**Walking trainer for rehabilitation clinics**

**Who and why**
- Physiotherapy departments retrain adults to walk after a stroke or spinal injury. Today two therapists move the legs by hand.
- We want a lower limb exoskeleton on a wheeled frame: two powered legs that walk with the user across the room, attended by one helper.

**Users**
- 1,500 to 1,900 mm tall, up to 100 kg, in their own shoes up to 105 mm wide.
- Leg spacing adjustable by at least 120 mm in all.

**Performance**
- Hip: 95° forward, 15° back. Knee: straight to 100°. A normal stride must be free.
- Hip and knee: 35 N m continuous, 70 N m peak; 100°/s and 150°/s.
- A drooping foot is held up with 4 N m.
- Takes 400 N off the feet while the body rises and falls by 40 mm.
- Lifts the tallest user 40 mm clear of the floor, and lowers the hip joints to 700 mm for a high stool.
- 6 hours per charge at a mean 70 W, from a 21.6 V pack.

**Loads**
- User's weight: 1,000 N.
- Handhold 300 N, forearm rest 500 N, back support 1,000 N at the hip line, one foot support 1,000 N.

**Limits**
- Pushed straight through doors 950 mm wide and 2,000 mm high.
- Parked length 1,250 mm; mass 125 kg.
- Indoors, wiped down daily.

**Safety**
- User and helper can each stop all motion. Nothing drops when power fails, and the helper can then free the user.
- IEC 80601-2-78; 25 mm left for fingers at closing gaps.

**Business**
- 60 a year. Price €35,000; cost to make at most €18,000.
- We are a general machine builder: machining, sheet metal, welding and assembly in house; castings, forgings, extrusions, mouldings, printing, textiles, electronics and coating from regular suppliers.

The designer's answer:

## What 100 kg in front of a frame asks

Hip to knee and knee to ankle each measure about 0.245 of body height: 368 mm at 1,500 mm, 466 mm at 1,900 mm. Each link therefore adjusts from 360 to 470 mm, in 10 mm steps.

The lift carries the user (981 N) and everything that hangs with him, estimated at 63 kg (618 N): about 1,600 N. I rate it at 2,000 N.

## Nothing over the head

| Question | Chosen | Weighed | Why it loses |
|---|---|---|---|
| Support | Two posts behind the user, carriage between them | Gantry overhead | A 1,900 mm user lifted 40 mm has his head at 1,940 mm; a beam and hoist above that miss the 2,000 mm door |
| | | One column | All fore-and-aft moment falls on one rail, which must also hold the twist when one leg pushes forward |
| Joint drive | Motor and strain wave gear on the axis | Linear actuator along the limb | A 50 mm crank swung ±50° has 32 mm of lever at the ends: 70 N m needs 2,200 N |
| Lift | Trapezoidal screw | Rope hoist | A rope goes slack when the carriage is held up from below |
| Weight bearing | A sling for each leg, hung at the hip | Chest harness | It loads the trunk and needs a point above the head |

The hips stand 585 mm ahead of the posts' centre. If all 1,600 N hung there, the moment would be 1,600 × 0.585 = 936 N m. Two 50 × 70 × 3 mm posts have a section modulus of 22 cm³, so they see 43 MPa, and about 60 MPa at the control box's holes in the right post. That is about a quarter of S235's yield; welds and fatigue are still to be worked out.

The floor rails run forward past the user. Even with the front castors swung back, their wheels touch the floor 180 mm ahead of the hip line.

## Lifting, and letting the body bob

The Tr18x4 screw hangs from a bearing at the top, so the load pulls it straight. With an efficiency near 0.39, 2,000 N needs 2,000 × 4 / (2π × 0.39) = 3.3 N m. The gear motor gives 4.5 N m at 240 rpm, or 16 mm/s. A greased thread with a 4.5° lead angle is not a safe lock, so the motor has a 10 N m brake. Without any friction the load could turn the screw with only 1.3 N m.

The nut carries the carriage through two springs of 3 N/mm each, with 100 mm of travel. Each further millimetre of lift takes 6 N off the feet. A load cell at the nut reads the weight borne.

The carriage runs on two profile rails with blocks 200 mm apart. The left cheek is fixed to its blocks. The right one slides on sleeves and takes up the welded posts' error.

## One drive for four joints

| Need | Given |
|---|---|
| 35 N m continuous | Motor 0.6 N m × 100 = 60 N m before losses; joint rated 40 N m |
| 70 N m peak | Motor 1.3 N m at its driver's 22 A, × 100 = 130 N m before losses; joint limited to 82 N m |
| 150°/s | 3,400 rpm / 100 = 204°/s; limited to 180°/s at the knee, 120°/s at the hip |
| Hold without power | Brake 1 N m × 100 = 100 N m |

Hips and knees share housing, lid, shaft and link arm: 240 of each a year. The cost aim decides this; separate hip and knee drives would halve the batches and double the fixtures.

Below each drive, a 30 × 30 × 3 mm tube slides in the link arm between acetal liners. At 82 N m it sees 36 MPa through an index hole. A 5 mm index pin bears the length load, in shear at 1,000 / 19.6 = 51 MPa.

A pin in an arc groove ends each joint's travel, on urethane first and on metal 2° later.

## Holding the user

Each sling hangs from its hip bracket, 92 mm above the joint. One alone must take 1,000 N; its buckle is rated 9 kN, its seams are to be proof loaded. Belt and shoulder straps hold only the trunk.

The back plate takes 1,000 N at a 190 mm lever. Pivoting on the spine's lower edge, the top M8 screw sees 1.7 kN.

The handrail is 25 × 4 mm tube in S355. With 300 N on the horn and 500 N on the forearm rest, the front saddle sees 300 × 0.357 + 500 × 0.150 = 182 N m, or 151 MPa.

One handwheel turns a left- and right-hand screw and moves both legs 70 mm each. The foot tray is 116 mm wide inside and open at the toe, so shoe length does not matter. A spring in the ankle block presses with about 190 N at 26 mm and holds the toes up.

## Sixty a year: little tooling

| Pieces | Material | Process and what it asks |
|---|---|---|
| Rails, cross member, posts, beam | S235 box tube | Sawn, drilled, welded; portal bolted on, so each weldment is coated alone |
| Carriage, side arms | 6061 | Milled or laser cut; flat faces, tapped edges |
| Link arms, joint and foot brackets | 7075 | Milled; open channels a cutter can reach |
| Drive housings, lids | 6061 | Turned; bearing and stator seats in one chucking |
| Leg covers, troughs, battery hood | PA12 | Sintered; no moulds, undercuts allowed |
| Cuff shells | PA6 | Moulded in plain two-part tools; draft, no slides |
| Cuff bands | 6061 | Laser cut and rolled |
| Control box | DC01 sheet | Laser cut and folded |
| Pads; straps | Foam; webbing | Cut, some straps sewn; only the back pad is pressed in a mould |

Aluminium for carriage, arms and legs keeps down the mass that one helper pushes. Castors, profile rails, screws, gears, motors, brakes, buckles, contactors and battery are bought.

## Power that follows a moving leg

The 454 Wh battery and the control box sit low on the right post. A 14 mm trunk cable hangs in a free loop in front of the left post and rises to the carriage. From there 8 mm feeds run to the side arms, and 6 mm leads loop behind each hip and knee, with slack for the longest links. Covers have open notches, so leads go in with their plugs on.

Either stop button opens two contactors in series; the motors lose power and all five brakes close. Without power, a crank lowers the user, and a sunk button frees each joint only while pressed.

## Building and reaching it again

Weld and coat base and portal. The lift rails go on next, while their nut strips can still enter through the posts' open feet; then bolt the portal to the base. Fit carriage, lift, and width slide with its side arms. Build each drive with its link. Add the handrails, hang each thigh from its arm, then each shank, with its foot, from the thigh. Back and slings follow; wiring and battery come last. Outer leg covers come off for the driver boards, and the back pad pulls off its tape for washing.

## Against the brief

| Target | Verdict |
|---|---|
| User height | Links met: 360 to 470 mm; forearm rests and back stand at one height above the hips, so their fit is to be tested |
| Shoe 105 mm | Met: 116 mm, and 111 mm between the straps' rivets |
| Leg spacing | Met as drawn: 140 mm; to be confirmed with the bellows |
| Joint ranges | Met singly: hip 108°/21°, knee 112° |
| Free stride | To be tested: an estimated 4° to spare with the longest links |
| Torque, speed | Torque met by each joint alone: 40/82 N m; heating under the covers is to be tested. Speed met at 21.6 V: 120 and 180°/s; at the pack's lowest 18 V the motor gives 204 × 18 / 21.6 = 170°/s without load, so the knee's 150°/s under load has to be worked out. A leg's supply limit of 16 A does not cover peak torque at full speed in hip and knee at once |
| Foot lift | 5 N m set; to be tested |
| Weight relief | Missed as a steady 400 N: 600 N of spring range; ±20 mm changes it by ±120 N, so 400 N holds only as a mean, between 280 and 520 N; to be tested. Question to the buyer: is that enough? Less swing needs softer, longer springs; they hang the nut lower, so the screw must grow too or the hips stay higher |
| Lift | Clearance missed: 45 mm as drawn with the feet level, but under 936 N m the posts' bend takes about 4 mm and the cross member's twist 3 mm, which leaves 38 mm, less with heel or toe down: to be tested once the frame is stiffer or posts, rails and screw are longer. Lowering met as drawn: hips down to 620 mm at the limit switch; to be confirmed with the bellows |
| Running time | Met with a new battery: 454 / 70 = 6.5 h; below 93% of its capacity it falls short, so it must be replaced then, or be a 525 Wh pack to last down to 80% |
| Handhold, forearm, back and sling loads | To be tested as a whole; handrail, back screws and sling buckles hold a single load by calculation; fatigue at the front saddle's weld is not worked out yet |
| Foot support 1,000 N | To be tested: on a hanging leg it tilts the hip's output bearing with 119 N m, to be checked first against the moment its maker permits |
| Door | Met pushed straight: 860 mm wide, 1,622 mm high at most. Castors turned outward on both sides make it 995 mm |
| Length | Met: 1,100 mm |
| Mass | Not shown: the pieces add up to an estimated 113 kg, and what the model still lacks comes on top; to be weighed |
| Stops, power failure | Provided, but the user's button is on the left horn only, useless to a paralysed left hand: the right horn needs one too; to be tested |
| Finger gaps | Missed: 2 mm at the battery dock, control box and nut plate, and none at the rail stops or where a freed leg's heel meets post or hood, see below; the width slide, turned by hand, closes onto its stops and needs bellows there, which may cost some of the 20 mm of leg spacing in hand |
| IEC 80601-2-78 | To be tested |
| Daily wiping | Not shown: control box and joint caps have open vents, pads are foam and straps webbing; splash guards and wipeable covers have to be designed |
| Cost | Not costed, which must be done before release; the shared drive, tube frame and printed covers serve it |

Trade-offs, and hazards that stay open:
- With the hip back and the knee far bent, the heel meets post or battery hood. The controller therefore limits the knee's bend while the hip is back, and must leave 25 mm for fingers. No controller limits a joint freed by hand, so post and hood still need soft pads there that yield by 25 mm for a finger. The right foot could then also reach the battery's lead, which bows 34 mm out of the hood. So the hood carries a 5 mm cowl, 38 mm clear inside, over the lead from its port to above the control box; its lower side stays open for the hand that fits the lead. The knee's 82 N m give 184 N at the sole, 445 mm away with the shortest shank; on the cowl's far end they make about 10 MPa at the dock. A kick is to be tested.
- An empty leg held straight out needs an estimated 42 to 44 N m, above the continuous rating. A heavy user's limp leg held in a sitting pose needs about 78 N m, so users sit with feet on the floor.
- The lower limit switch sees the nut, not the carriage. Near the foot of its travel the right cheek passes the battery dock at 2 mm, and with the springs well closed the control box too, while the blocks on both sides land on their rail stops. Only the hold-to-run buttons guard these places. A bellows below each cheek must keep hands out; its closed length has to be worked out, and may take up the 80 mm by which the hips go lower than asked.
- The portal's window and the screw guard's front stay open, so a hand can reach the nut plate where it passes the left cheek's screws at 2 mm. A shroud on the carriage must enclose the plate over the springs' whole travel; its room beside the screw guard has to be worked out.
- The stop pins' press fit is smaller than their size scatter, so they are also set in retaining compound.

The model that follows still lacks the bellows, the shroud, the right horn's stop button, the pads against the heel, the splash guards and wipeable covers, and the lift's missing clearance. I release it for building only with all of these in, the cost worked out and the buyer's answer on weight relief, since longer springs would change screw and shroud too.

design.py (build123d, millimetres) builds the pieces and their assembly, and ends with product, the parts list, where each made piece names the folder of its shop programs. Its other words: bodies: what moves as one, the first standing still; joins: how the copies of a body hold; joints: a tree, each at 0 in the pose drawn; stops: copies that meet at the end of a range; couples: gears, screws, belts and cables; followers: pushed along until they touch; rolls: how it runs on the floor; springs: their two ends; cables: drawn only; order: each copy with the way it comes from, and how far; show: about six seconds of the product at work; along: threaded on before the wire is fixed; carries: the load of its use; yearly: how many are made in a year; spec: the ratings, loads, sizes and flows of such a product; drives: what moves each axis; tools: tool points with their payload. Part 1 of 6:

FILE: design.py
"""Lower limb rehabilitation exoskeleton: two powered legs on the lifting carriage of a wheeled portal frame."""

from functools import cache
from math import acos, asin, atan2, cos, degrees, dist, hypot, radians, sin, tan

from build123d import *


# x runs rearward and z up; the user's left leg is at -y.
X, Y, Z = Vector(1, 0, 0), Vector(0, 1, 0), Vector(0, 0, 1)
SIDES = LEFT, RIGHT = -1, 1
ON = (Align.CENTER, Align.CENTER, Align.MIN)
UNDER = (Align.CENTER, Align.CENTER, Align.MAX)


def polar(radius, angle):
    return radius * cos(radians(angle)), radius * sin(radians(angle))


def circle_of(count, diameter, start=0):
    return [polar(diameter / 2, start + 360 * k / count) for k in range(count)]


def grid(us, vs):
    return [(u, v) for u in us for v in vs]


# Screws: clearance hole, counterbore, cap head and its key, button head and its key
CLEAR = {3: 3.4, 4: 4.5, 5: 5.5, 6: 6.6, 8: 9, 10: 11}
COUNTERBORE = {3: 6.5, 4: 8, 5: 10, 6: 11, 8: 15}
CAP_HEAD = {3: (5.5, 2.5), 4: (7, 3), 5: (8.5, 4), 6: (10, 5), 8: (13, 6), 10: (16, 8)}
BUTTON_HEAD = {3: (5.7, 2), 4: (7.6, 2.5), 5: (9.5, 3), 6: (10.5, 4), 8: (14, 5)}
LEAD_IN = 0.5
RIVET_NUT = {6: (9, 15), 8: (11, 17)}  # hole and length; flush ones give the tubes' walls full threads

# Base
RAIL_Y, RAIL_Z, RAIL_FRONT, RAIL_REAR, NOSE_ANGLE = 400, 185, -544, 475, 30
RAIL_W, RAIL_H, FRAME_WALL, FRAME_R, CAP_T = 40, 50, 3, 4, 3
RAIL_VENTS = (-510, -130, 200)
CASTOR_X, WHEEL_D, WHEEL_W, TRAIL, CASTOR_H, CASTOR_PAD_T = (-430, 440), 125, 32, 35, 148, 12
CROSS_Z, CROSS_H, CROSS_VENT_Y = 180, 40, 135

# Portal
POST_X, POST_Y, POST_D, POST_W, POST_TOP = 370, 200, 50, 70, 1372
POST_FOOT, POST_FRONT, POST_REAR, POST_INNER = CROSS_Z + CROSS_H / 2, POST_X - POST_D / 2, POST_X + POST_D / 2, POST_Y - POST_W / 2
BEAM_H, BEAM_WALL, BEAM_R = 60, 4, 5
BEAM_Z, BEAM_VENT, BEAM_VENT_D, BEAM_SLOT, BEAM_SLOT_W = POST_TOP - BEAM_H / 2, (22, 3), 12, [(-2, 3), (-2, -17)], 8
FOOT_CHEEK_T, FOOT_BOLTS = 10, (-28, 28)
STATION_Z, MOTOR_PORT_Z, BOX_PORT_Z = 1200, 1330, 430  # in the right post's rear wall
STATION_SCREWS, CRANK_CLIPS = (-78, 78), grid((-8,), (990, 1040))

# Lift
GUIDE_FOOT, GUIDE_L, GUIDE_H, BLOCK_H, BLOCK_THREAD = 440, 860, 17.5, 30, 6  # HGR20 rail with HGH20CA blocks
GUIDE_HOLES, RAIL_STOP_AT, NUT_STRIP_START = [40 + 60 * k for k in range(14)], -10.5, -22
RAIL_STOP_H = 24  # it stands higher than the rail, so that the block's end face lands on it
BLOCK_Z, BLOCK_HOLES = (948, 1148), grid((-16, 16), (-18, 18))
BLOCK_GRIP, SLEEVE_D, SLEEVE_L, CHEEK_FLOAT = 11, 8, 15, 2  # the right cheek slides on sleeves, and so takes up what the welded posts stray
NUT_STRIP_W, NUT_STRIP_T, LIMIT_D, LIMIT_L, LIMIT_OUT, LIMIT_LUG = 16, 8, 12, 45, 6, 12
CARRIAGE_UP, LIFT_DOWN, FLOAT, LIFT_D, LIFT_LEAD = 82, 418, 100, 18, 4  # Tr18x4: its root of 13.5 leaves the 12 mm ends whole
LIFT_UP = CARRIAGE_UP + FLOAT  # the nut takes up the float's sag, and then lifts the tallest user 45 mm clear of the floor
LIFT_X, LIFT_Y = 430, -90
HEAD_Z, HEAD_H, HEAD_FLOOR, HEAD_BOLTS, HEAD_GRIP = 1317, 39, 6, grid((-30, 30), (25,)), 22
SPACER_D, SPACER_WALL, SPACER_L = 31.75, 2.5, 8.8
LIFT_MOTOR_HOLES, GEARBOX_H = grid((-22, 22), (-17, 17)), 34
NUT_PLATE_Z, NUT_PLATE_T, NUT_FLANGE, NUT_DROP, LIFT_NUT_HOLES = 910, 15, 10, 18, circle_of(4, 38, 45)
FLOAT_PINS, FLOAT_PIN_D, FLOAT_BUSH_D, FLOAT_SLEEVE_D, FLOAT_SLEEVE_BORE = (-42, 42), 16, 18, 38, 17
NUT_PLATE_L, NUT_PLATE_W, LIMIT_AT = 136, 54, (57, -15)  # the upper limit switch sees the deck, the lower one the nut plate
FLOAT_SPRING_D, FLOAT_SPRING_WIRE, LOAD_CELL_H = 50, 5, 25
COLLAR_W, LIFT_COLLAR_TOP = 15, NUT_PLATE_Z - LOAD_CELL_H - NUT_DROP - LIFT_DOWN  # the nut lands on a collar on the screw itself, so the steady only guides
STEADY_TOP, STEADY_H, STEADY_T, STEADY_BOLTS = LIFT_COLLAR_TOP - COLLAR_W - 8, 16, 14, (-18, 18)
GUARD_FRONT, GUARD_REAR, GUARD_W, GUARD_T, GUARD_R = -30, 84, 62, 3, 5.5  # a clear channel over screw and springs, on the helper's side
GUARD_L, GUARD_PAD_T, GUARD_PAD_W, GUARD_PAD_H, GUARD_SCREWS = HEAD_Z - STEADY_TOP - 3, 14, 52, 16, grid((-14, 14), (10,))
BUFFER_X, BUFFER_Y = -14, (-125, 125)

# Carriage, about the axis of the width screw
WIDTH_X, WIDTH_Z, WIDTH_LEAD, WIDTH_IN, WIDTH_OUT = 190, 1120, 3, 45, 25
SHAFT_D, SHAFT_Z, SHAFT_SEAT = 20, (-45, 45), 6
PLATE_X, PLATE_T, PLATE_H = 38, 20, 140
ARM_Y, ARM_T, ARM_ROOT, TONGUE_T = 245, 40, -53, 30
END_Y, END_T, END_BOLTS = ARM_Y + ARM_T + WIDTH_OUT, 15, (-55, -20, 20, 55)
CHEEK_Y, CHEEK_T, CHEEK_BOLTS = POST_INNER - BLOCK_H, 12, (-50, 0, 45)
CHEEK_RELIEF = 8  # the right cheek's lower edge and window lie this much higher, clear of the battery's dock and hood
DECK_Z, DECK_T, DECK_BOLTS = PLATE_H / 2, 10, (95, 140, 190)
RIB_OUTLINE, RIB_Y, RIB_T, RIB_SCREWS = [(60, 0), (185, 0), (185, 6), (85, 58), (60, 58)], -45, 10, (80, 135)
SPINE_T, SPINE_BOLTS = 40, (-20, 20)
ARM_BOLTS = grid((-98, -68), (-38, 38))
HANDWHEEL_D, HANDWHEEL_T, HANDWHEEL_HUB, SPOKES = 136, 14, 14, 6
HANDWHEEL_SET_SCREW = (0, 15, 6)
RIM_HOLE_D, RIM_HOLE_L, RIM_HOLE_Z, RIM_HOLE_WAYS = 5.5, 12, HANDWHEEL_HUB + 6, [Vector(spot) for spot in circle_of(SPOKES, 2, 180 / SPOKES)]
HANDWHEEL_Y = END_Y + END_T + 1
HANDLE_X, HANDLE_SCREWS = 58, [(-27, 0), (18, -16), (18, 16)]
HANDLE_ROWS = [(0, 0, 42, 34), (-20, 50, 41, 34), (-50, 105, 37, 32), (-80, 160, 31, 28), (-106, 215, 26, 24), (-123, 265, 22, 21), (-125, 305, 20, 19), (-108, 340, 12, 12)]  # x, z and half axes
JUNCTION_Y, JUNCTION_Z, JUNCTION_H, JUNCTION_SCREWS = -180, -25, 54, (-34, 34)

# Side arm, from the width screw
ARM_OUTLINE = [(-398, -14), (-398, 8), (-368, 33), (-120, 33), (-117, 55), (ARM_ROOT, 55), (ARM_ROOT, -57), (-125, -57), (-300, -27)]
ARM_POCKET = [(-205, 24), (-122, 24), (-122, -47), (-205, -33)]
ARM_EDGE_R, ARM_SEAM_X, ARM_SEAM_W, ARM_SEAM_DEPTH = 6, -152, 1.5, 0.5
UPRIGHT_OUTLINE, UPRIGHT_T = [(-120, 55), (-55, 55), (-66, -127), (-104, -127)], 10
STRUT_Z, STRUT_H, STRUT_FRONT, STRUT_REAR, STRUT_BOLTS = -116, 20, -297, -66, (-94, -77)  # its front leaves 25 mm to the extended thigh for a finger
STRUT_PAD_T, CONNECTOR_X, CONNECTOR_L, CHOPPER_X, CHOPPER_L, MODULE_HOLES = 5, -240, 52, -162, 76, grid((-16, 16), (0,))
STRUT_EYE_X, FORK_W = -114, 8
MODULE_SCREWS = [(middle + x, y) for middle in (CONNECTOR_X, CHOPPER_X) for x, y in MODULE_HOLES]

# Handrail and forearm rest
HANDRAIL_Y, HANDRAIL_Z, HANDRAIL_D, HANDRAIL_WALL, HANDRAIL_R = 272, 1170, 25, 4, 75  # rail, grip and clamps leave 25 mm to the fully raised thigh for a finger
HORN_X, HORN_L, HORN_ANGLE, TAIL_X, TAIL_L, TAIL_ANGLE = -472, 172, 67, 0, 62, 15
HANDRAIL_BOLTS, GRIP_D, GRIP_END = (-150, -40), 34, -372
HANDRAIL_DRAINS, HANDRAIL_DRAIN_D = (-100, -30), 4  # for the plating bath, on the neutral axis
SADDLE_D, SADDLE_SEAT, SADDLE_GRIP = 14, 14, 22  # welded under the tube, which so needs no bolt holes
REST_X, REST_POSTS, REST_POST_L, REST_POST_W, REST_POST_H, REST_SCREWS = -300, (-50, 50), 42, 62, 38, (-21, 21)
REST_CAP_H, REST_CAP_GRIP = 17, 11
TROUGH_OUTLINE = [(-125, 42), (-125, 64), (-25, 98), (55, 98), (100, 80), (100, 50), (92, REST_POST_H), (-74, REST_POST_H), (-84, 42)]
TROUGH_SECTION, TROUGH_WALL, TROUGH_FLOOR, TROUGH_GRIP = [(32, 34), (41, 56), (41, 84), (36, 106)], 3, 45, 4
REST_CHEEK = [(-51, 62), (-51, 36), (-43, 30), (-43, -13), (-18, -13), (-18, 30), (-9, 40), (49, 40), (58, 30), (58, -22), (83, -22), (83, 30), (95, 38), (95, 62)]
REST_CHEEK_Y, REST_CHEEK_T, REST_CHEEK_SCREWS = TROUGH_SECTION[1][0], 3, grid((-44, 85), (42,))

# Back and harness, from the middle of the back plate's front face
BACK_X, BACK_Z, BACK_T = -25, 1220, 6
BACK_OUTLINE = [(130, -235), (152, -70), (124, 200), (88, 240)]
BACK_PAD_ROWS = [(0, 0), (30, 2), (52, 7), (64, 15), (70, 26)]  # height and inset
BACK_BOLTS = grid((0,), (-135, -100, -65))
WEBBING_T, PAD_T, PAD_TAPE, PAD_TAPE_Y = 2, 8, (2, 50, 400), 80  # hook and loop tape holds the back pad
FOLD, FOLD_R, BAR_D, BAR_L = 8, 3, 5.8, 12  # webbing round a bar: from layer to layer, and the bar's section
ANCHOR_FOOT, ANCHOR_REACH, EYE_LAP = 6, 8, 60
SHOULDER_Y, SHOULDER_W, SHOULDER_R, SHOULDER_ANCHOR_Z = 95, 38, 18, 110
SHOULDER_PATH, SHOULDER_BUCKLE_AT, SHOULDER_BAR = [(-62, 246), (-210, -6), (-84, -100)], 72, 26
BELT_X, BELT_Z, BELT_W, BELT_R, BELT_BAR, BELT_ANCHOR_Y = -86, -155, 75, 8, 54, 32
BELT_SIDE, BELT_CORNER, BELT_TAIL = 158, (-52, 122), (24, 26)  # drawn tight; each tail lies behind the plate and lets out 320 mm, for 1110 from edge to edge
SLING_ANCHOR, SLING_SLOPE = (8, 92), 40  # each leg's sling hangs from its hip bracket, above the hip's axis, and slopes to the crotch
SLING_W, SLING_L, SLING_HALF, SLING_R, SLING_PAD_W, SLING_PAD_T = 38, 180, 75, 55, 44, 5  # drawn tight; its tail lets it out from 565 to 850 mm round
HANGER_DROP, HANGER_SEAT, HANGER_LAP, CATCH_D = 80, 52, 50, 14
HOOP_D, HOOP_Y, HOOP_FOOT, HOOP_TOP, HOOP_R = 10, 62, 190, 280, 50
HOOP_PLATE_H, HOOP_PLATE_T, HOOP_SCREWS = 40, 3, grid((-48, 48), (198, 222))

# Legs
HIP_X, HIP_Y, HIP_Z, KNEE_STEP = -215, 243, 1013, 20
LINK_MIN, LINK_MAX, INDEX_PITCH = 360, 470, 10
HIP_RANGE, KNEE_RANGE, ANKLE_RANGE = (-21, 108), (-2, 112), (-25, 15)
HIP_POSE, KNEE_POSE = {LEFT: 3, RIGHT: 26}, {LEFT: 12, RIGHT: 57}
THIGH_L, SHANK_L = {LEFT: 440, RIGHT: 440}, {LEFT: 360, RIGHT: 440}

# Joint drive
# Leg pieces are those of the left leg: z runs outboard from the gear's output face, y up the link, x rearward.
GEAR_RATIO, GEAR_D, GEAR_IN, GEAR_OUT, OUTPUT_D = 100, 90, 10, 29, 70  # hat type strain wave gear, size 20
GEAR_HOLES, OUTPUT_HOLES = circle_of(12, 84, 15), circle_of(16, 62, 11.25)  # M3, as on the SHF-20 unit
FLANGE_D, FLANGE_TOP, HOUSING_D, HOUSING_FLOOR, HOUSING_TOP, LID_TOP = 94, 33, 76, 36, 61, 66
STATOR_D, STATOR_BORE, STACK_Z, STACK_L, ROTOR_BORE = 60, 38, 41, 13, 24
ROTOR_BEARING, ROTOR_BEARING_Z = (15, 24, 5, 17.9), (31, 59)  # 6802: bore, outside, width, inner ring
SHAFT_END_D, SHAFT_FLAT, SHAFT_BORE, SHAFT_START, SHAFT_STEPS, SHAFT_TOP = 12, 5.2, 7, 1, (18, 65), 79
LID_HOLES, BRAKE_HOLES, BRAKE_FLANGE = circle_of(4, 68, 45), circle_of(3, 53, 90), 3
ENCODER_Z, ENCODER_D, BOARD_T, ENCODER_PLUG, ROTOR_SENSOR_R = 81, 72, 1.6, (0, -31), 11.2
SPINDLE_D, SPINDLE_SEAT, MAGNET_T, MAGNET_PROUD = 6, 4, 2.5, 0.5  # the magnet is poled across its diameter, and stands out of the steel shaft
SPINDLE_TOP = SHAFT_TOP + MAGNET_PROUD - MAGNET_T
LEAD_HOLE_Z, LEAD_D, LEAD_NOTCH_W, LEAD_NOTCH_H, SET_SCREW_Z = 56.3, 5, 7, 8, 13.5
RELEASE_WAY = X.rotate(Axis.Z, 15)  # a sunk button holds the brake open only while it is pressed, so that a helper can move the leg without power
RELEASE_Z, RELEASE_L, RELEASE_STROKE, RELEASE_D, RELEASE_PORT_D, BRAKE_R = 73.5, 30, 2, 12, 16, 23
POLE_SEAT_D, POLE_SEAT_Z = 10, 76.5  # the shaft's shoulder sets the pole ring 0.4 from its sensor
BRACKET_IN, BRACKET_OUT, BRACKET_R = -12, 2, 62
STOP_R, STOP_GROOVE, STOP_DEPTH, BUFFER_D = 54, 10, 7, 6
STOP_OVER, BUFFER_OVER = 0.6, 7.8  # degrees: the pin meets its buffer at the end of the range, and metal 2 degrees on
STOP_PIN_Z, STOP_PIN_L = BRACKET_OUT - STOP_DEPTH + 1, 32
SWITCH_SPOTS, SWITCH_PITCH = [polar(STOP_R, -90 + a) for a in (-13, 13)], 0.5
HIP_NECK = [(-28, 30), (-28, 102), (-8, 122), (152, 122), (152, 90), (44, 86), (44, 30)]
HIP_LUG = [(30, 14), (202, 2), (202, -20), (30, -32)]
HIP_BOLTS, HIP_STRUT_BOLTS = [(45, 108), (90, 106), (135, 106)], grid((130, 190), (WIDTH_Z + STRUT_Z - HIP_Z,))

# Link with its length slide
TUBE, TUBE_WALL, TUBE_R, TUBE_L, TUBE_Z, TUBE_END, PLAY = 30, 3, 1.5, 218, 25, 78, 0.2
TUBE_BOLTS = (TUBE_END + 7.5, TUBE_END + 22.5)
LINK_W, LINK_L, LINK_IN, LINK_OUT, RING_THREAD, CHANNEL_START = 50, 246, TUBE_Z - TUBE / 2 - PLAY, 45, 8, 61
CRADLE_R, CRADLE_END, CRADLE_FILLET = 52, 10, 30  # the link wraps the gear at its full depth, so that all twelve screws share the leg's moment
LINER_T, LINER_START, LINER_TABS, SLIDE_LID_T = 2, 68, (-82, -228), 4
LID_FACE = LINK_IN - SLIDE_LID_T
SLIDE_LID_HOLES, INNER_COVER_HOLES = grid((-21, 21), (-70, -125, -180, -239)), grid((-21, 21), (-100, -215))
STOP_SCREW_Y, PLUNGER_Y, KNOB_Y, PLUNGER_STROKE = -190, -202, -228, 5
DRIVER_Y, DRIVER_Z, DRIVER_W, DRIVER_L, DRIVER_HOLES = -119, 48, 64, 128, grid((-20, 20), (-58, 58))
DRIVER_PLUGS = {"motor": (0, 57), "bus": (12.5, -12.5), "switch": (28, -12), "encoder": (-28, -45), "brake": (28, -44)}  # bus and switch: one on each side
CUFF_FACE, CUFF_ROWS, CUFF_SCREWS = -14, (-100, -140, -180), grid((-8, 8), (-20, 20))
KNEE_BLOCK_W, KNEE_BLOCK_H, KNEE_NECK = 46, 30, 30
KNEE_SET_SCREWS = grid((TUBE_END + 6, TUBE_END + 24), (KNEE_STEP + TUBE_Z - 6,))

# Leg covers: z, radius at the joint, greatest half width and its distance from the joint, half width at the tip, length
THIGH_SKIN = ((3, 59, 72, 138, 30, 250), (8, 62, 76, 138, 33, 250), (46, 62, 76, 138, 33, 250), (76, 60, 48, 170, 28, 250), (90, 53, 34, 190, 24, 246))
SHANK_SKIN = ((3, 59, 58, 165, 26, 285), (8, 62, 62, 165, 29, 285), (46, 62, 62, 165, 29, 285), (76, 60, 46, 175, 23, 281), (90, 53, 34, 185, 19, 270))
COVER_WALL, COVER_SEAM, COVER_ROOF, TRIM_Z, THIGH_GROOVE_Y = 2.5, 41, 86.5, 89, -85
THIGH_LINES_Y, THIGH_LINES_Z, THIGH_GROOVE_W = (-97, -181), (14, 21), 3
FLANK_SCREWS_Y, FLANK_SCREW_Z, LUG_W, LUG_T = (10, -54), 35, 10, 5  # the shell's front wall is screwed to lugs of the thigh cover
CREST_R, CREST_ANGLES, CREST_Z = TUBE_END - 3, (-40, 112), (8, 60)  # round the knee: it keeps the slot under block and tube too narrow for a finger at every angle
THIGH_WELLS, SHANK_WELLS = ((-39, 39), (39, 39), (-52, -116), (52, -116)), ((-39, 39), (39, 39), (-46, -112), (46, -112), (-44, -188), (44, -188))
PORT_IN, PORT_OUT, PORT_D = -70, -174, 10
PORT_Z = COVER_SEAM - PORT_D / 2  # notches in the seam: each lead is laid in with its plugs on
THIGH_TRIM, SHANK_TRIM = ((31, -30), (27, -186), (20, -230)), ((31, -30), (27, -180), (15, -252))
TAPE_W, TAPE_L, TAPE_T, TAPE_Y = 38, 120, 1.1, -120
CAP_RING_D, CAP_RING_BORE, CAP_NOTCH_D, CAP_DISC_D, CAP_VENTS = 103, 66, 8, 52, circle_of(6, 32, 30) + circle_of(3, 13, 90)

# Cuffs: half width, height, front edge, back
THIGH_CUFF, CALF_CUFF = (103, 150, -44, 98), (73, 180, -59, 62)
CUFF_BACK_H = {THIGH_CUFF: 75, CALF_CUFF: 104}  # behind the calf the rim stays clear of the crown's crease, and backs the whole strap
THIGH_WING = 24  # degrees that the thigh's shell runs round its inner corner; from there the strap closes it, round thighs of 140 to 210 mm
CUFF_WALL, CUFF_CROWN, CUFF_DRAFT, CUFF_FLAT, CUFF_STRAP_W, CUFF_STRAP_R = 3, 3, 1, 14, 100, 36
BAND_T, BAND_W, BAND_END, CUFF_PAD_T = 5, 90, -12, 5  # the band ends behind the limb, so that the inner wing gives
CUFF_RIM_DROP = 4  # the rim leans 3 degrees or more where the mould shuts along it
CUFF_SHOULDER, CLAMP_X = 32, 13  # from the front edge
CLAMP_W, CLAMP_T, CLAMP_SCREWS, CUFF_BAR = 16, 3, grid((0,), (-34, 0, 34)), 30

# Ankle and foot, from the ankle's axis
ANKLE_IN, ANKLE_EYE, ANKLE_PIN_D, ANKLE_BUSH_D, ANKLE_BUSH_L = -1, 31, 20, 23, 15
FOOT_BRACKET_IN, FOOT_BRACKET_OUT = 32, 48
ANKLE_STOP_R, ANKLE_STOP_ANGLE, ANKLE_STOP_D, ANKLE_STOP_L, ANKLE_STOP_Z = 30, -30, 10, 40, 5
BARREL_X, BARREL_Z, BARREL_D, BARREL_TOP, BARREL_THREAD, BARREL_THREAD_L = 27, 14, 20.5, 72, 22, 18  # of the toe lift spring
TAPPET_FACE, TAPPET_H, TAPPET_CHAMFER, SPRING_PLUG_H, DRILL_POINT = -10, 12, 2, 10, 31
ANKLE_SPRING_D, ANKLE_SPRING_WIRE, ANKLE_SPRING_L = 20, 3.2, BARREL_TOP - SPRING_PLUG_H - TAPPET_FACE - TAPPET_H
SOLE_Y, SOLE_Z, SOLE_T, TREAD_T = -73, -80, 8, 4  # the foot stands under the calf
HEEL_X, SOLE_FRONT, SOLE_W, HEEL_R, SOLE_R, TRAY_WALL = 65, -180, 122, 45, 25, 3  # a shoe's toe stands out over the open front
TRAY_TOP = [(SOLE_FRONT - 10, TRAY_WALL), (SOLE_FRONT + SOLE_R, TRAY_WALL), (-140, 26), (-60, 26), (-5, 56), (HEEL_X + 10, 56)]
CRANK_LEAN, CRANK_START, CRANK_END, CRANK_R = 45, 30, 72, 9  # the bracket runs down, forward and inboard
BRACKET_TOE, BRACKET_HEEL, BRACKET_FOOT_W, FOOT_SCREWS = -96, -46, 26, grid((-86, -58), (6.5, 19.5))
SHELL_SCREWS = [(-126, 0), *grid((-36, 6), (-50, 50)), *grid((46,), (-38, 38))]
SOLE_WINDOWS, SOLE_WINDOW_D = grid((24, -148), (-29, 29)) + grid((-19, -62, -105), (31,)), 32
TOE_X, TOE_STRAP_W, TOE_STRAP_H, TOE_STRAP_R, TOE_BAR, TOE_RIVETS = -118, 38, 58, 31, 16, grid((-10, 10), (14,))
INSTEP_AT, INSTEP_LEAN, INSTEP_STRAP_H = (10, 22), 20, 68  # it draws the heel into its cup

# Control box and battery
BOX_Y, BOX_Z, BOX_W, BOX_H, BOX_D, BOX_T, BOX_LIP = 92, 390, 286, 190, 60, 1.5, 18
BOX_R = 1.5 * BOX_T
BOX_PATH = [(x, s * z) for s in SIDES for x, z in [(BOX_D - BOX_T / 2, BOX_H / 2 - BOX_LIP), (BOX_D - BOX_T / 2, (BOX_H - BOX_T) / 2), (BOX_T / 2, (BOX_H - BOX_T) / 2)][::-s]]
BOX_END = BOX_W / 2 + 2 + BOX_T
BOX_LID_PATH = [(x, s * (BOX_END - BOX_T / 2)) for s in SIDES for x in (0, BOX_D + BOX_T / 2)[::-s]]
BOX_BOLTS, BOX_LID_SCREWS = grid([POST_Y - BOX_Y + y for y in (-20, 20)], (-70, 30)), grid((-120, 120), (-83.5, 83.5))
CONTROLLER_Y, CONTROLLER_W, CONTROLLER_H, CONTROLLER_HOLES = -30, 130, 130, grid((-59, 59), (-59, 59))
CONTROLLER_PLUGS = {"battery": (16, 54), "contacts": (46, 34), "trunk": (-46, 30), "trunk signals": (-60, 10), "charger": (-44, 54), "switch": (-60, -40),
                    "lift": (39, 2), "lift encoder": (39, 13), "helper stop": (60, 8), "relay": (60, -40), "lift limits": (-60, -16), "lift brake": (60, -13)}
CONTROLLER_FUSES = {"main": (39, 54), "legs": (-18, 30), "lift": (10, 19)}
POWER_PLUG_PEGS = {4: grid((-8, 8), (-3.2,)), 2: grid((-6.2, 6.2), (-3.2,))}  # Mega-Fit headers of four and two pins
HAT_W, HAT_H, HAT_T, HAT_L, HAT_PITCH, HAT_STUDS = 35, 7.5, 1, 50, 25, grid((-19, 19), (0,))  # top hat rail EN 60715 on the box's floor
RELAY_AT, RELAY_W, RELAY_L, RELAY_H, END_STOP_W = Vector(BOX_D / 2, 90, BOX_T - BOX_H / 2), 22.5, 99, 114.5, 5
CONTACTORS, CONTACTOR_D, CONTACTOR_H, CONTACTOR_FLANGE, CONTACTOR_SEAT = grid((54, 110), (73,)), 37, 47, 3, 6
CONTACTOR_HOLES, CONTACTOR_SEAT_D, TERMINAL_Y, TERMINAL_H = grid((-23, 23), (0,)), 7.1, 9, 40
BATTERY_GLAND_Y, TRUNK_GLAND_AT, MAIN_SWITCH_AT, CHARGER_AT, ANTENNA_AT = -14, (41, 22), (-118, -40), (-118, 60), (-118, 10)
LIMIT_GROMMET_AT = (42, -100)
BONDING_SCREWS = [(-119, 66), (-133, -45)]  # for the cables' screens
BATTERY_Y, BATTERY_Z, DOCK_T, HOOD_H, HOOD_GRIP = 165, 490, 5, 78, 5.5
PACK_W, PACK_H, PACK_ANGLE, PACK_GAP = 114, 73, 48, 2
BATTERY_OUTLINE = [(25, 110), (-25, 97), (-118, 0), (-62, -130), (-15, -160), (114, 12), (88, 88)]
DOCK_BOLTS, HOOD_SCREWS = grid((20,), (-78, 80)), [(62, 58), (-52, 48), (-30, -118)]
HOOD_PORT = 0.65  # along the hood's upper inboard wall
COWL_OUT, COWL_SIDE, COWL_FOOT, COWL_FRONT, COWL_REAR, COWL_WALL = 43, -21, 30, -36, 96, 5  # keeps a foot off the battery's lead
COWL_ROOT, COWL_GAP = -2, 6  # in the hood's wall, and past the dock's edge, where 25 mm are left to the passing cheek's screws

# Cables and their clips
KNEE_LOOP = {LEFT: (240, -355, 0), RIGHT: (235, -325, 60)}  # from the hip: across the thigh, along it and outboard; slack even with the longest thigh and a straight knee
POST_PORT_D = 18
TRUNK_D, FEED_D, LEG_CABLE_D, LEG_CABLE_X = 14, 8, 6, -289
CLIP_T, CLIP_REACH, TRUNK_CLIPS, FEED_CLIPS = 1, 6, (-60, 0), (-90, 90)
TRUNK_CLIP_Z, TRUNK_DIP = 382, 15  # the clip on the left post points forward and down, so that the trunk's loop sinks ahead of the cross member
TRUNK_LOOP_AT, TRUNK_LOOP_R, TRUNK_LOOP_SWING = (287, -173, 432), 60, 25  # 835 mm hang free, and bend on 3.5 diameters or more over the whole lift


# ---------------------------------------------------------------- Shared features


def on_x(spots, x):
    return [(x, y, z) for y, z in spots]


def on_y(spots, y):
    return [(x, y, z) for x, z in spots]


def on_z(spots, z):
    return [(x, y, z) for x, y in spots]


def facing(points, way):
    """Places whose z points out of the work along way."""
    return [Plane(point, z_dir=way).location for point in points]


def across(y):
    """The sketch plane (x, z) at y; its normal is -y."""
    return Plane.XZ.offset(-y)


def holes(points, way, d, depth):
    with Locations(*facing(points, way)):
        Cylinder(d / 2, depth, align=UNDER, mode=Mode.SUBTRACT)


def seats(points, way, d, depth):
    """Bores with a lead-in."""
    holes(points, way, d, depth)
    with Locations(*facing(points, way)):
        Cone(d / 2, d / 2 + LEAD_IN, LEAD_IN, align=UNDER, mode=Mode.SUBTRACT)


def dowel_seat(point, way, d, depth):
    """Reamed and blind, so that the piece it stops keeps the pin in; vented for a drift."""
    seats([point], way, d, depth - 0.1 * d)
    holes([point], way, d - 0.2, depth)
    holes([point], way, CLEAR[4], 3 * depth)


def counterbored(points, way, screw, head_depth, depth):
    holes(points, way, CLEAR[screw], depth)
    holes(points, way, COUNTERBORE[screw], head_depth)


def countersunk(points, way, screw, depth):
    """For ISO 10642 heads."""
    holes(points, way, CLEAR[screw], depth)
    with Locations(*facing(points, way)):
        Cone(CLEAR[screw] / 2, 1.12 * screw, 1.12 * screw - CLEAR[screw] / 2, align=UNDER, mode=Mode.SUBTRACT)


def outline(points, radius=0, inset=0):
    """A polygon with rounded corners."""
    turn = sum(a[0] * b[1] - b[0] * a[1] for a, b in zip(points, [*points[1:], points[0]]))
    with BuildSketch(mode=Mode.PRIVATE) as shape:
        Polygon(*(points if turn > 0 else points[::-1]), align=None)
        if inset:
            offset(amount=-inset, kind=Kind.INTERSECTION)
        if radius:
            fillet(shape.vertices(), radius)
    return shape.sketch


def both_sides(half):
    """An outline from its half at +u."""
    return [*half, *[(-u, v) for u, v in reversed(half)]]


def turned(*profile):
    """A solid of revolution about z from its half section (radius, z)."""
    with BuildPart(mode=Mode.PRIVATE) as body:
        revolve(Plane.XZ * outline(profile), Axis.Z)
    return body.part


def ring(outside, bore, z0, z1):
    return turned((bore / 2, z0), (outside / 2, z0), (outside / 2, z1), (bore / 2, z1))


def box_section(w, h, wall, radius):
    with BuildSketch(mode=Mode.PRIVATE) as section:
        RectangleRounded(w, h, radius)
        if radius > wall:
            RectangleRounded(w - 2 * wall, h - 2 * wall, radius - wall, mode=Mode.SUBTRACT)
        else:
            Rectangle(w - 2 * wall, h - 2 * wall, mode=Mode.SUBTRACT)
    return section.sketch


def d_section(d, flat):
    """A round with one flat, toward +y."""
    with BuildSketch(mode=Mode.PRIVATE) as section:
        Circle(d / 2)
        with Locations((0, flat)):
            Rectangle(d, d, align=(Align.CENTER, Align.MIN), mode=Mode.SUBTRACT)
    return section.sketch


def strip(path, radius, thickness):
    """The edge view of a bent strip, from its middle line."""
    with BuildSketch(mode=Mode.PRIVATE) as edge:
        with BuildLine():
            FilletPolyline(*path, radius=radius)
        trace(line_width=thickness)
    return edge.sketch


def loose_tail(length, side):
    """Webbing that comes back round an adjuster's bar, as steps back and to the left."""
    return [(0, side * FOLD), (length, side * FOLD)]


def sewn_eye(lap, side):
    """The same for an eye, whose end is box stitched to the standing part over the lap."""
    return [*loose_tail(BAR_L + 5, side), *[(BAR_L + 15 + back, side * (WEBBING_T + 0.1)) for back in (0, lap)]]


def webbing(path, radii, first=(), last=()):
    """The middle line and the radii of a strap with a tail or an eye at its ends."""
    folds = []
    for before, end, steps in ((path[1], path[0], first), (path[-2], path[-1], last)):
        way = (Vector(end) - Vector(before)).normalized()
        folds.append([tuple(Vector(end) - way * back + Z.cross(way) * left)[:2] for back, left in steps])
    return [*reversed(folds[0]), *path, *folds[1]], [FOLD_R] * len(first) + list(radii) + [FOLD_R] * len(last)


def mirrored(part, about=Plane.YZ):
    with BuildPart() as other:
        mirror(part, about=about)
    return other.part


# ---------------------------------------------------------------- Standard parts


def socket(key, top, depth):
    with BuildSketch(Plane.XY.offset(top)) as hexagon:
        RegularPolygon(key / 2, 6, major_radius=False)
    extrude(hexagon.sketch, -depth, mode=Mode.SUBTRACT)


def shank(d, length):
    tip = min(0.12 * d, 0.6)
    return (0, -length), (d / 2 - tip, -length), (d / 2, tip - length)


@cache
def make_cap_screw(d, length):
    head, key = CAP_HEAD[d]
    with BuildPart() as screw:
        add(turned(*shank(d, length), (d / 2, 0), (head / 2, 0), (head / 2, 0.9 * d), (0.45 * head, d), (0, d)))
        socket(key, d, 0.55 * d)
    return screw.part


@cache
def make_button_screw(d, length):
    head, key = BUTTON_HEAD[d]
    with BuildPart() as screw:
        add(turned(*shank(d, length), (d / 2, 0), (head / 2, 0), (head / 2, 0.08 * d), (0.45 * head, 0.24 * d), (0.62 * key, 0.55 * d), (0, 0.55 * d)))
        socket(key, 0.55 * d, 0.33 * d)
    return screw.part


@cache
def make_sunk_screw(d, length):
    with BuildPart() as screw:
        add(turned(*shank(d, length), (d / 2, -0.62 * d), (1.12 * d, 0), (0, 0)))
        socket(BUTTON_HEAD[d][1], 0, 0.44 * d)
    return screw.part


@cache
def make_set_screw(d, length):
    with BuildPart() as screw:
        add(turned(*shank(d, length), (d / 2, 0), (0, 0)))
        socket(d / 2, 0, 0.39 * length)
    return screw.part


@cache
def make_tapping_screw():
    with BuildPart() as screw:
        add(turned((0, -13), (0.35, -13), (1.75, -10.2), (1.75, 0), (3.3, 0), (3.3, 1.7), (2.25, 2.9), (0, 2.9)))
        with Locations((0, 0, 2.9)):
            Box(3.6, 0.8, 1.5, align=UNDER, mode=Mode.SUBTRACT)
            Box(0.8, 3.6, 1.5, align=UNDER, mode=Mode.SUBTRACT)
    return screw.part


@cache
def make_flank_screw():
    with BuildPart() as screw:
        add(turned((0, -9.5), (0.3, -9.5), (1.45, -7.2), (1.45, 0), (2.75, 0), (2.75, 1.4), (1.8, 2.4), (0, 2.4)))
        with Locations((0, 0, 2.4)):
            Box(3, 0.7, 1.3, align=UNDER, mode=Mode.SUBTRACT)
            Box(0.7, 3, 1.3, align=UNDER, mode=Mode.SUBTRACT)
    return screw.part


@cache
def make_rivet(grip):
    return turned((0, 2.4), (1.5, 2.1), (2.8, 1.2), (3.5, 0), (2, 0), (2, -grip), (3.5, -grip), (2.8, -grip - 1.2), (1.5, -grip - 2.1), (0, -grip - 2.4))


@cache
def make_dowel(d, length):
    r = d / 2 + 0.005  # m6
    return turned((0, 0), (0.4 * d, 0), (r, 0.1 * d), (r, length - 0.1 * d), (0.4 * d, length), (0, length))


@cache
def make_sleeve(outside, bore, length):
    return ring(outside, bore, 0, length)


@cache
def make_disc(d, height):
    return turned((0, 0), (d / 2, 0), (d / 2, height), (0, height))


@cache
def make_flanged_bush(bore, outside, length, flange):
    """Its flange, 1 thick, stands on z = 0."""
    r, tight = bore / 2 + 0.02, outside / 2 + 0.02
    return turned((r, 1), (flange / 2, 1), (flange / 2, 0), (tight, 0), (tight, 1.5 - length), (tight - 0.3, 1 - length), (r, 1 - length))


def make_inner_ring(bore, outside, width, shoulder):
    return make_sleeve(shoulder, bore, width)


def make_outer_ring(bore, outside, width, shoulder):
    return make_sleeve(outside, shoulder + 0.1, width)


@cache
def make_o_ring(bore, cord):
    with BuildPart() as seal:
        Torus((bore + cord) / 2, cord / 2)
    return seal.part


@cache
def make_grommet(hole, bore, wall):
    a, b, c = bore / 2, hole / 2, hole / 2 + 2
    return turned((a, 1.5), (c, 1.5), (c, 0), (b, 0), (b, -wall), (c, -wall), (c, -wall - 1.5), (a, -wall - 1.5))


@cache
def make_cable_clip(d):
    """From its screw hole; the cable runs along y."""
    r = d / 2 + CLIP_T
    with BuildPart() as clip:
        with BuildSketch(Plane.XZ):
            with Locations((-5, 0)):
                Rectangle(d / 2 + CLIP_REACH + 6, 2 * CLIP_T, align=Align.MIN)
            with Locations((d / 2 + CLIP_REACH, r)):
                Circle(r - 0.1)
                Circle(d / 2 + 0.1, mode=Mode.SUBTRACT)
        extrude(amount=6, both=True)
        Hole(CLEAR[3] / 2)
    return clip.part


def make_lock_nut():
    with BuildPart() as nut:
        with BuildSketch():
            RegularPolygon(9, 6, major_radius=False)
            Circle(6, mode=Mode.SUBTRACT)
        extrude(amount=10.8)
        add(turned((6, 10.8), (8.45, 10.8), (7.2, 14.4), (6, 14.4)))
    return nut.part


@cache
def make_rivet_nut(d):
    r, length = RIVET_NUT[d][0] / 2, RIVET_NUT[d][1]  # the bulge that setting raises behind the wall is left off
    return turned((r, 0), (r, -length), (d / 2, -length), (d / 2, -7), (r - 0.8, -7), (r - 0.8, 0))


# ---------------------------------------------------------------- Base and portal


@cache
def make_floor_rail():
    with BuildPart() as rail:
        extrude(Plane.YZ.offset(RAIL_REAR) * box_section(RAIL_W, RAIL_H, FRAME_WALL, FRAME_R), RAIL_FRONT - RAIL_H - RAIL_REAR)
        split(bisect_by=Plane((RAIL_FRONT, 0, 0), z_dir=X.rotate(Axis.Y, NOSE_ANGLE)))
        holes([(x, 0, RAIL_H / 2) for x in RAIL_VENTS], Z, 8, FRAME_WALL)
        holes([(x, 0, -RAIL_H / 2) for x in CASTOR_X], -Z, 14, FRAME_WALL)  # room for the castors' stems
    return rail.part


@cache
def make_tube_cap(w, h):
    with BuildPart() as cap:
        with BuildSketch():
            RectangleRounded(w, h, FRAME_R)
        extrude(amount=CAP_T)
    return cap.part


def make_nose_cap():
    return make_tube_cap(round(RAIL_H / cos(radians(NOSE_ANGLE))), RAIL_W)


def make_rail_cap():
    return make_tube_cap(RAIL_H, RAIL_W)


def make_post_cap():
    return make_tube_cap(POST_D, POST_W)


@cache
def make_castor_pad():
    with BuildPart() as pad:
        with BuildSketch():
            RectangleRounded(66, 32, 4)
        extrude(amount=CASTOR_PAD_T)
        holes([(0, 0, 0)], -Z, 12, CASTOR_PAD_T)  # M12 castor stem
    return pad.part


def make_cross_member():
    with BuildPart() as member:
        extrude(Plane.XZ * box_section(POST_D, CROSS_H, FRAME_WALL, FRAME_R), RAIL_Y - RAIL_W / 2, both=True)
        holes([(POST_D / 2, s * POST_Y + y, 0) for s in SIDES for y in FOOT_BOLTS], X, CLEAR[10], POST_D)
        holes([(POST_D / 2, y, -TRUNK_D / 2 - CLIP_REACH) for y in TRUNK_CLIPS], X, 3, FRAME_WALL)
        holes([(-POST_D / 2, s * CROSS_VENT_Y, 0) for s in SIDES], -X, 8, FRAME_WALL)
    return member.part


def make_post(side):
    """Heights are from the floor."""
    with BuildPart() as post:
        extrude(Plane.XY.offset(POST_FOOT) * box_section(POST_D, POST_W, FRAME_WALL, FRAME_R), POST_TOP - POST_FOOT)
        holes([(0, -side * POST_W / 2, GUIDE_FOOT + z) for z in [RAIL_STOP_AT, *GUIDE_HOLES]], -side * Y, CLEAR[5], FRAME_WALL)
        holes([(-POST_D / 2, side * 20, POST_TOP - 16), (-POST_D / 2, 0, POST_FOOT + 52)], -X, 8, FRAME_WALL)  # weld vents
        if side == LEFT:
            holes([(POST_D / 2, y, STEADY_TOP - STEADY_H / 2) for y in STEADY_BOLTS], X, RIVET_NUT[6][0], FRAME_WALL)
            holes([(0, POST_W / 2, TRUNK_CLIP_Z)], Y, 3, FRAME_WALL)
        else:
            holes([(POST_D / 2, BOX_Y + y - POST_Y, BOX_Z + z) for y, z in BOX_BOLTS], X, RIVET_NUT[6][0], FRAME_WALL)
            holes([(POST_D / 2, 0, STATION_Z)], X, 11, FRAME_WALL)
            holes(on_x([(0, STATION_Z + z) for z in STATION_SCREWS] + CRANK_CLIPS, POST_D / 2), X, 4, FRAME_WALL)
            holes([(POST_D / 2, 0, BOX_PORT_Z), (POST_D / 2, 0, MOTOR_PORT_Z)], X, POST_PORT_D, FRAME_WALL)
            holes([(-POST_D / 2, BATTERY_Y + y - POST_Y, BATTERY_Z + z) for y, z in DOCK_BOLTS], -X, RIVET_NUT[6][0], FRAME_WALL)
    return post.part


def make_left_post():
    return make_post(LEFT)


def make_right_post():
    return make_post(RIGHT)


def make_top_beam():
    with BuildPart() as beam:
        extrude(Plane.XZ * box_section(POST_D, BEAM_H, BEAM_WALL, BEAM_R), POST_INNER, both=True)
        holes([(POST_D / 2, LIFT_Y + y, HEAD_Z + z - BEAM_Z) for y, z in HEAD_BOLTS], X, RIVET_NUT[8][0], BEAM_WALL)
        holes([(BUFFER_X, y, -BEAM_H / 2) for y in BUFFER_Y], -Z, RIVET_NUT[6][0], BEAM_WALL)
        holes(on_x([BEAM_VENT], -POST_D / 2), -X, BEAM_VENT_D, BEAM_WALL)
        with BuildSketch(Plane.YZ.offset(-POST_D / 2)), Locations((Vector(BEAM_SLOT[0]) + Vector(BEAM_SLOT[1])) / 2):  # the portal hangs by it for coating
            SlotCenterToCenter(dist(*BEAM_SLOT), BEAM_SLOT_W, rotation=90)
        extrude(amount=BEAM_WALL, mode=Mode.SUBTRACT)
    return beam.part


@cache
def make_foot_cheek(hole):
    with BuildPart() as cheek:
        extrude(outline(both_sides([(46, -CROSS_H / 2), (46, CROSS_H / 2), (27, CROSS_H / 2 + 38)]), 3), FOOT_CHEEK_T)
        holes([(x, 0, 0) for x in FOOT_BOLTS], -Z, hole, FOOT_CHEEK_T)
    return cheek.part


def make_front_foot_cheek():
    return make_foot_cheek(10)


def make_rear_foot_cheek():
    return make_foot_cheek(CLEAR[10])


@cache
def make_castor_stem():
    return turned((0, 14), (5.4, 14), (6, 13.4), (6, 0), (24, 0), (26, -2), (26, -6), (8, -6), (8, -16), (15, -16), (15, -19), (0, -19))


@cache
def make_castor_fork():
    axle = (-TRAIL, WHEEL_D / 2 - CASTOR_H)
    with BuildPart() as fork:
        extrude(Plane.XZ * outline([(-30, -10), (26, -10), (20, -42), (axle[0] + 6, axle[1] - 14), (axle[0] - 15, axle[1] - 8)], 6), WHEEL_W / 2 + 6, both=True)
        with Locations((0, 0, -15.95)):
            Box(200, WHEEL_W + 6, 200, align=UNDER, mode=Mode.SUBTRACT)
        add(turned((0, -6.05), (27, -6.05), (30, -9), (30, -15.95), (0, -15.95)))
        extrude(Plane.XZ * strip([(-24, -14), (-58, -14), (-84, -24)], 12, 3), 15, both=True)  # brake pedal
        holes([(0, 0, 0)], Z, 16.1, 20)
        with Locations((axle[0], 0, axle[1])):
            Cylinder(6, WHEEL_W + 20, rotation=(90, 0, 0))
    return fork.part


@cache
def make_castor_wheel():
    r, w = WHEEL_D / 2, WHEEL_W / 2
    with BuildPart() as wheel:
        Cylinder(r, WHEEL_W)
        fillet(wheel.edges().filter_by(GeomType.CIRCLE), 10)
        for s in SIDES:
            add(turned((15, s * w), (17, s * 8), (r - 22, s * 8), (r - 18, s * w)), mode=Mode.SUBTRACT)
        Cylinder(12, WHEEL_W + 5.8)
        holes(on_z(circle_of(6, 58), w), Z, 15, WHEEL_W)
        Hole(6.03)
    return wheel.part


# ---------------------------------------------------------------- Lift


@cache
def make_lift_rail():
    with BuildPart() as rail:
        extrude(Plane.XZ * outline(both_sides([(10, 0), (10, 7), (7.5, 9.5), (7.5, 11), (10, 13.5), (10, GUIDE_H)])), -GUIDE_L)
        holes([(0, y, GUIDE_H) for y in GUIDE_HOLES], Z, 6, GUIDE_H)
        holes([(0, y, GUIDE_H) for y in GUIDE_HOLES], Z, 9.5, 8.5)
    return rail.part


@cache
def make_nut_strip():
    """Lies in a post, behind its rail."""
    with BuildPart() as bar:
        with Locations((0, NUT_STRIP_START)):
            Box(NUT_STRIP_W, GUIDE_L - NUT_STRIP_START, NUT_STRIP_T, align=(Align.CENTER, Align.MIN, Align.CENTER))
        holes([(0, y, NUT_STRIP_T / 2) for y in [RAIL_STOP_AT, *GUIDE_HOLES]], Z, 5, NUT_STRIP_T)
    return bar.part


@cache
def make_limit_switch():
    """From its sensing face."""
    return turned((0, 0), (LIMIT_D / 2, 0), (LIMIT_D / 2, LIMIT_L - 7), (5, LIMIT_L - 7), (3, LIMIT_L), (0, LIMIT_L))


@cache
def make_lift_block():
    with BuildPart() as block:
        with Locations((0, 0, BLOCK_H)):
            Box(44, 50.5, 25.4, align=UNDER)
        with Locations((0, 0, BLOCK_H - 1)):
            Box(42, 77.5, 24, align=UNDER)
        extrude(Plane.XZ * outline(both_sides([(10.03, 0), (10.03, 7), (7.53, 9.5), (7.53, 11), (10.03, 13.5), (10.03, GUIDE_H + 0.03)])), 40, both=True, mode=Mode.SUBTRACT)
        holes(on_z(BLOCK_HOLES, BLOCK_H), Z, 5, BLOCK_THREAD + 1)
    return block.part


def guard_pad(up):
    """Head and steady each have one, pointing at the other."""
    with BuildSketch() as pad, Locations((GUARD_REAR, 0)):
        RectangleRounded(GUARD_PAD_T, GUARD_PAD_W, 5, align=(Align.MAX, Align.CENTER))
    extrude(pad.sketch, up * GUARD_PAD_H)
    holes([(GUARD_REAR, y, up * z) for y, z in GUARD_SCREWS], X, 5, GUARD_PAD_T)

def make_lift_head():
    reach = LIFT_X - POST_REAR
    with BuildPart() as head:
        extrude(outline([(-reach, -42), (30, -42), (30, 42), (-reach, 42)], 5), HEAD_H)
        extrude(outline([(0, -42), (GUARD_REAR, -42), (GUARD_REAR, 42), (0, 42)], 5), LIMIT_LUG)
        guard_pad(-1)
        holes([(*LIMIT_AT, 0)], -Z, LIMIT_D + 0.5, LIMIT_LUG)
        seats([(0, 0, HEAD_H)], Z, 32, HEAD_H - HEAD_FLOOR)  # bearing 3201
        holes([(0, 0, HEAD_H)], Z, 27, HEAD_H)
        holes(on_z(LIFT_MOTOR_HOLES, HEAD_H), Z, 5, 15)
        counterbored(on_x(HEAD_BOLTS, reach), X, 8, 2 * reach - HEAD_GRIP, 2 * reach)
    return head.part


def make_bearing_spacer():
    """Shuts the lift's bearing in under the motor's pilot."""
    return make_sleeve(SPACER_D, SPACER_D - 2 * SPACER_WALL, SPACER_L)


def make_lift_motor():
    with BuildPart() as motor:
        with BuildSketch():
            RectangleRounded(62, 60, 8)
        extrude(amount=GEARBOX_H)
        with Locations(Pos(22, 0, 27) * Rot(-90, 0, 0)):
            add(turned((0, 24), (18, 24), (18, 44), (28, 44), (30, 46), (30, 150), (28, 150), (28, 153), (30, 153), (30, 184), (26, 188), (26, 205), (20, 215), (0, 215)))
            with Locations((28, 0, 170)):  # the brake's release lever, held while cranking; it springs back, and is drawn as one with the motor
                Box(45, 12, 5, align=(Align.MIN, Align.CENTER, Align.CENTER))
        add(ring(31.96, 27, -8, 0))
        holes([(0, 0, 0)], -Z, 20.1, GEARBOX_H)
        holes([(0, 0, 8)], -Z, 40.1, 16)
        holes(on_z(LIFT_MOTOR_HOLES, 0), -Z, CLEAR[5], GEARBOX_H)
    return motor.part


def make_lift_motor_output():
    with BuildPart() as output:
        add(turned((0, 0), (10, 0), (10, 8.05), (20, 8.05), (20, 23.95), (10, 23.95), (10, 30), (0, 30)))
        extrude(d_section(10, 4), 30, mode=Mode.SUBTRACT)
    return output.part


LIFT_THREAD_END, LIFT_COLLAR_AT = (z - HEAD_Z - HEAD_FLOOR for z in (STEADY_TOP + 2, LIFT_COLLAR_TOP))


def make_lift_screw():
    """From the shoulder under its bearing."""
    foot, top = LIFT_THREAD_END, HEAD_H - HEAD_FLOOR - 1
    with BuildPart() as screw:
        add(turned((0, foot - 16), (5.5, foot - 16), (6, foot - 15.5), (6, foot), (LIFT_D / 2, foot), (LIFT_D / 2, 0), (6, 0), (6, top), (0, top)))
        extrude(Plane.XY.offset(top) * d_section(9.98, 3.99), GEARBOX_H - 2)
        with BuildSketch(Plane.XY.offset(top + GEARBOX_H - 2)):  # for the crank that lowers the user without power
            RegularPolygon(3.98, 6, major_radius=False)
        extrude(amount=10)
    return screw.part


def make_lift_nut():
    bore = LIFT_D / 2 + 0.05
    with BuildPart() as nut:
        add(turned((bore, 23), (12.97, 23), (12.97, 0), (24, 0), (24, -NUT_FLANGE), (13, -NUT_FLANGE), (13, -NUT_DROP), (10.5, -NUT_DROP), (10.5, 2 - NUT_DROP), (bore, 2 - NUT_DROP)))
        holes(on_z(LIFT_NUT_HOLES, 0), Z, CLEAR[5], NUT_FLANGE)
    return nut.part


def make_load_cell():
    """From its top."""
    with BuildPart() as cell:
        add(turned((13, -LOAD_CELL_H), (24, -LOAD_CELL_H), (24, 0), (12.97, 0), (12.97, 3), (10, 3), (10, -1), (13, -1)))
        for z, way in ((0, Z), (-LOAD_CELL_H, -Z)):
            holes(on_z(LIFT_NUT_HOLES, z), way, 5, 12)
    return cell.part


def make_lift_crank():
    """From its socket."""
    with BuildPart() as crank:
        with BuildLine(Plane.YZ):
            FilletPolyline((0, 20), (0, 130), (60, 130), (60, 200), radius=12)
        with BuildSketch(Plane.XY.offset(20)):
            Circle(5)
        sweep()
        Cylinder(7, 22, align=ON)
        with Locations((0, 60, 146)):
            Cylinder(9, 60, align=ON)
        socket(8.1, 11, 11)
    return crank.part


CRANK_CLIP_H = 13


@cache
def make_crank_clip():
    """From its screw hole; the crank lies along y."""
    with BuildPart() as clip:
        with BuildSketch(Plane.XZ):
            Rectangle(12.4, CRANK_CLIP_H + 3.5, align=(Align.CENTER, Align.MIN))
            with Locations((0, 3)):
                Rectangle(9, 20, align=(Align.CENTER, Align.MIN), mode=Mode.SUBTRACT)
            with Locations((0, CRANK_CLIP_H)):
                Circle(4.98, mode=Mode.SUBTRACT)
        extrude(amount=7, both=True)
        Hole(CLEAR[4] / 2)
    return clip.part


def make_screw_steady():
    post, face, half = -POST_Y - LIFT_Y, POST_REAR - LIFT_X, GUARD_PAD_W / 2
    with BuildPart() as steady:
        extrude(outline([(face, post - 30), (face + STEADY_T, post - 30), (face + STEADY_T, post + 56), (5, -half), (GUARD_REAR, -half), (GUARD_REAR, half), (GUARD_REAR - 24, half),
                         (-16, 16), (face, post + 72)], 5), -STEADY_H)
        guard_pad(1)
        seats([(0, 0, 0)], Z, 14, STEADY_H)
        holes([(*LIMIT_AT, 0)], Z, LIMIT_D + 0.5, STEADY_H)
        holes([(face + STEADY_T, post + y, -STEADY_H / 2) for y in STEADY_BOLTS], X, CLEAR[6], STEADY_T)
    return steady.part
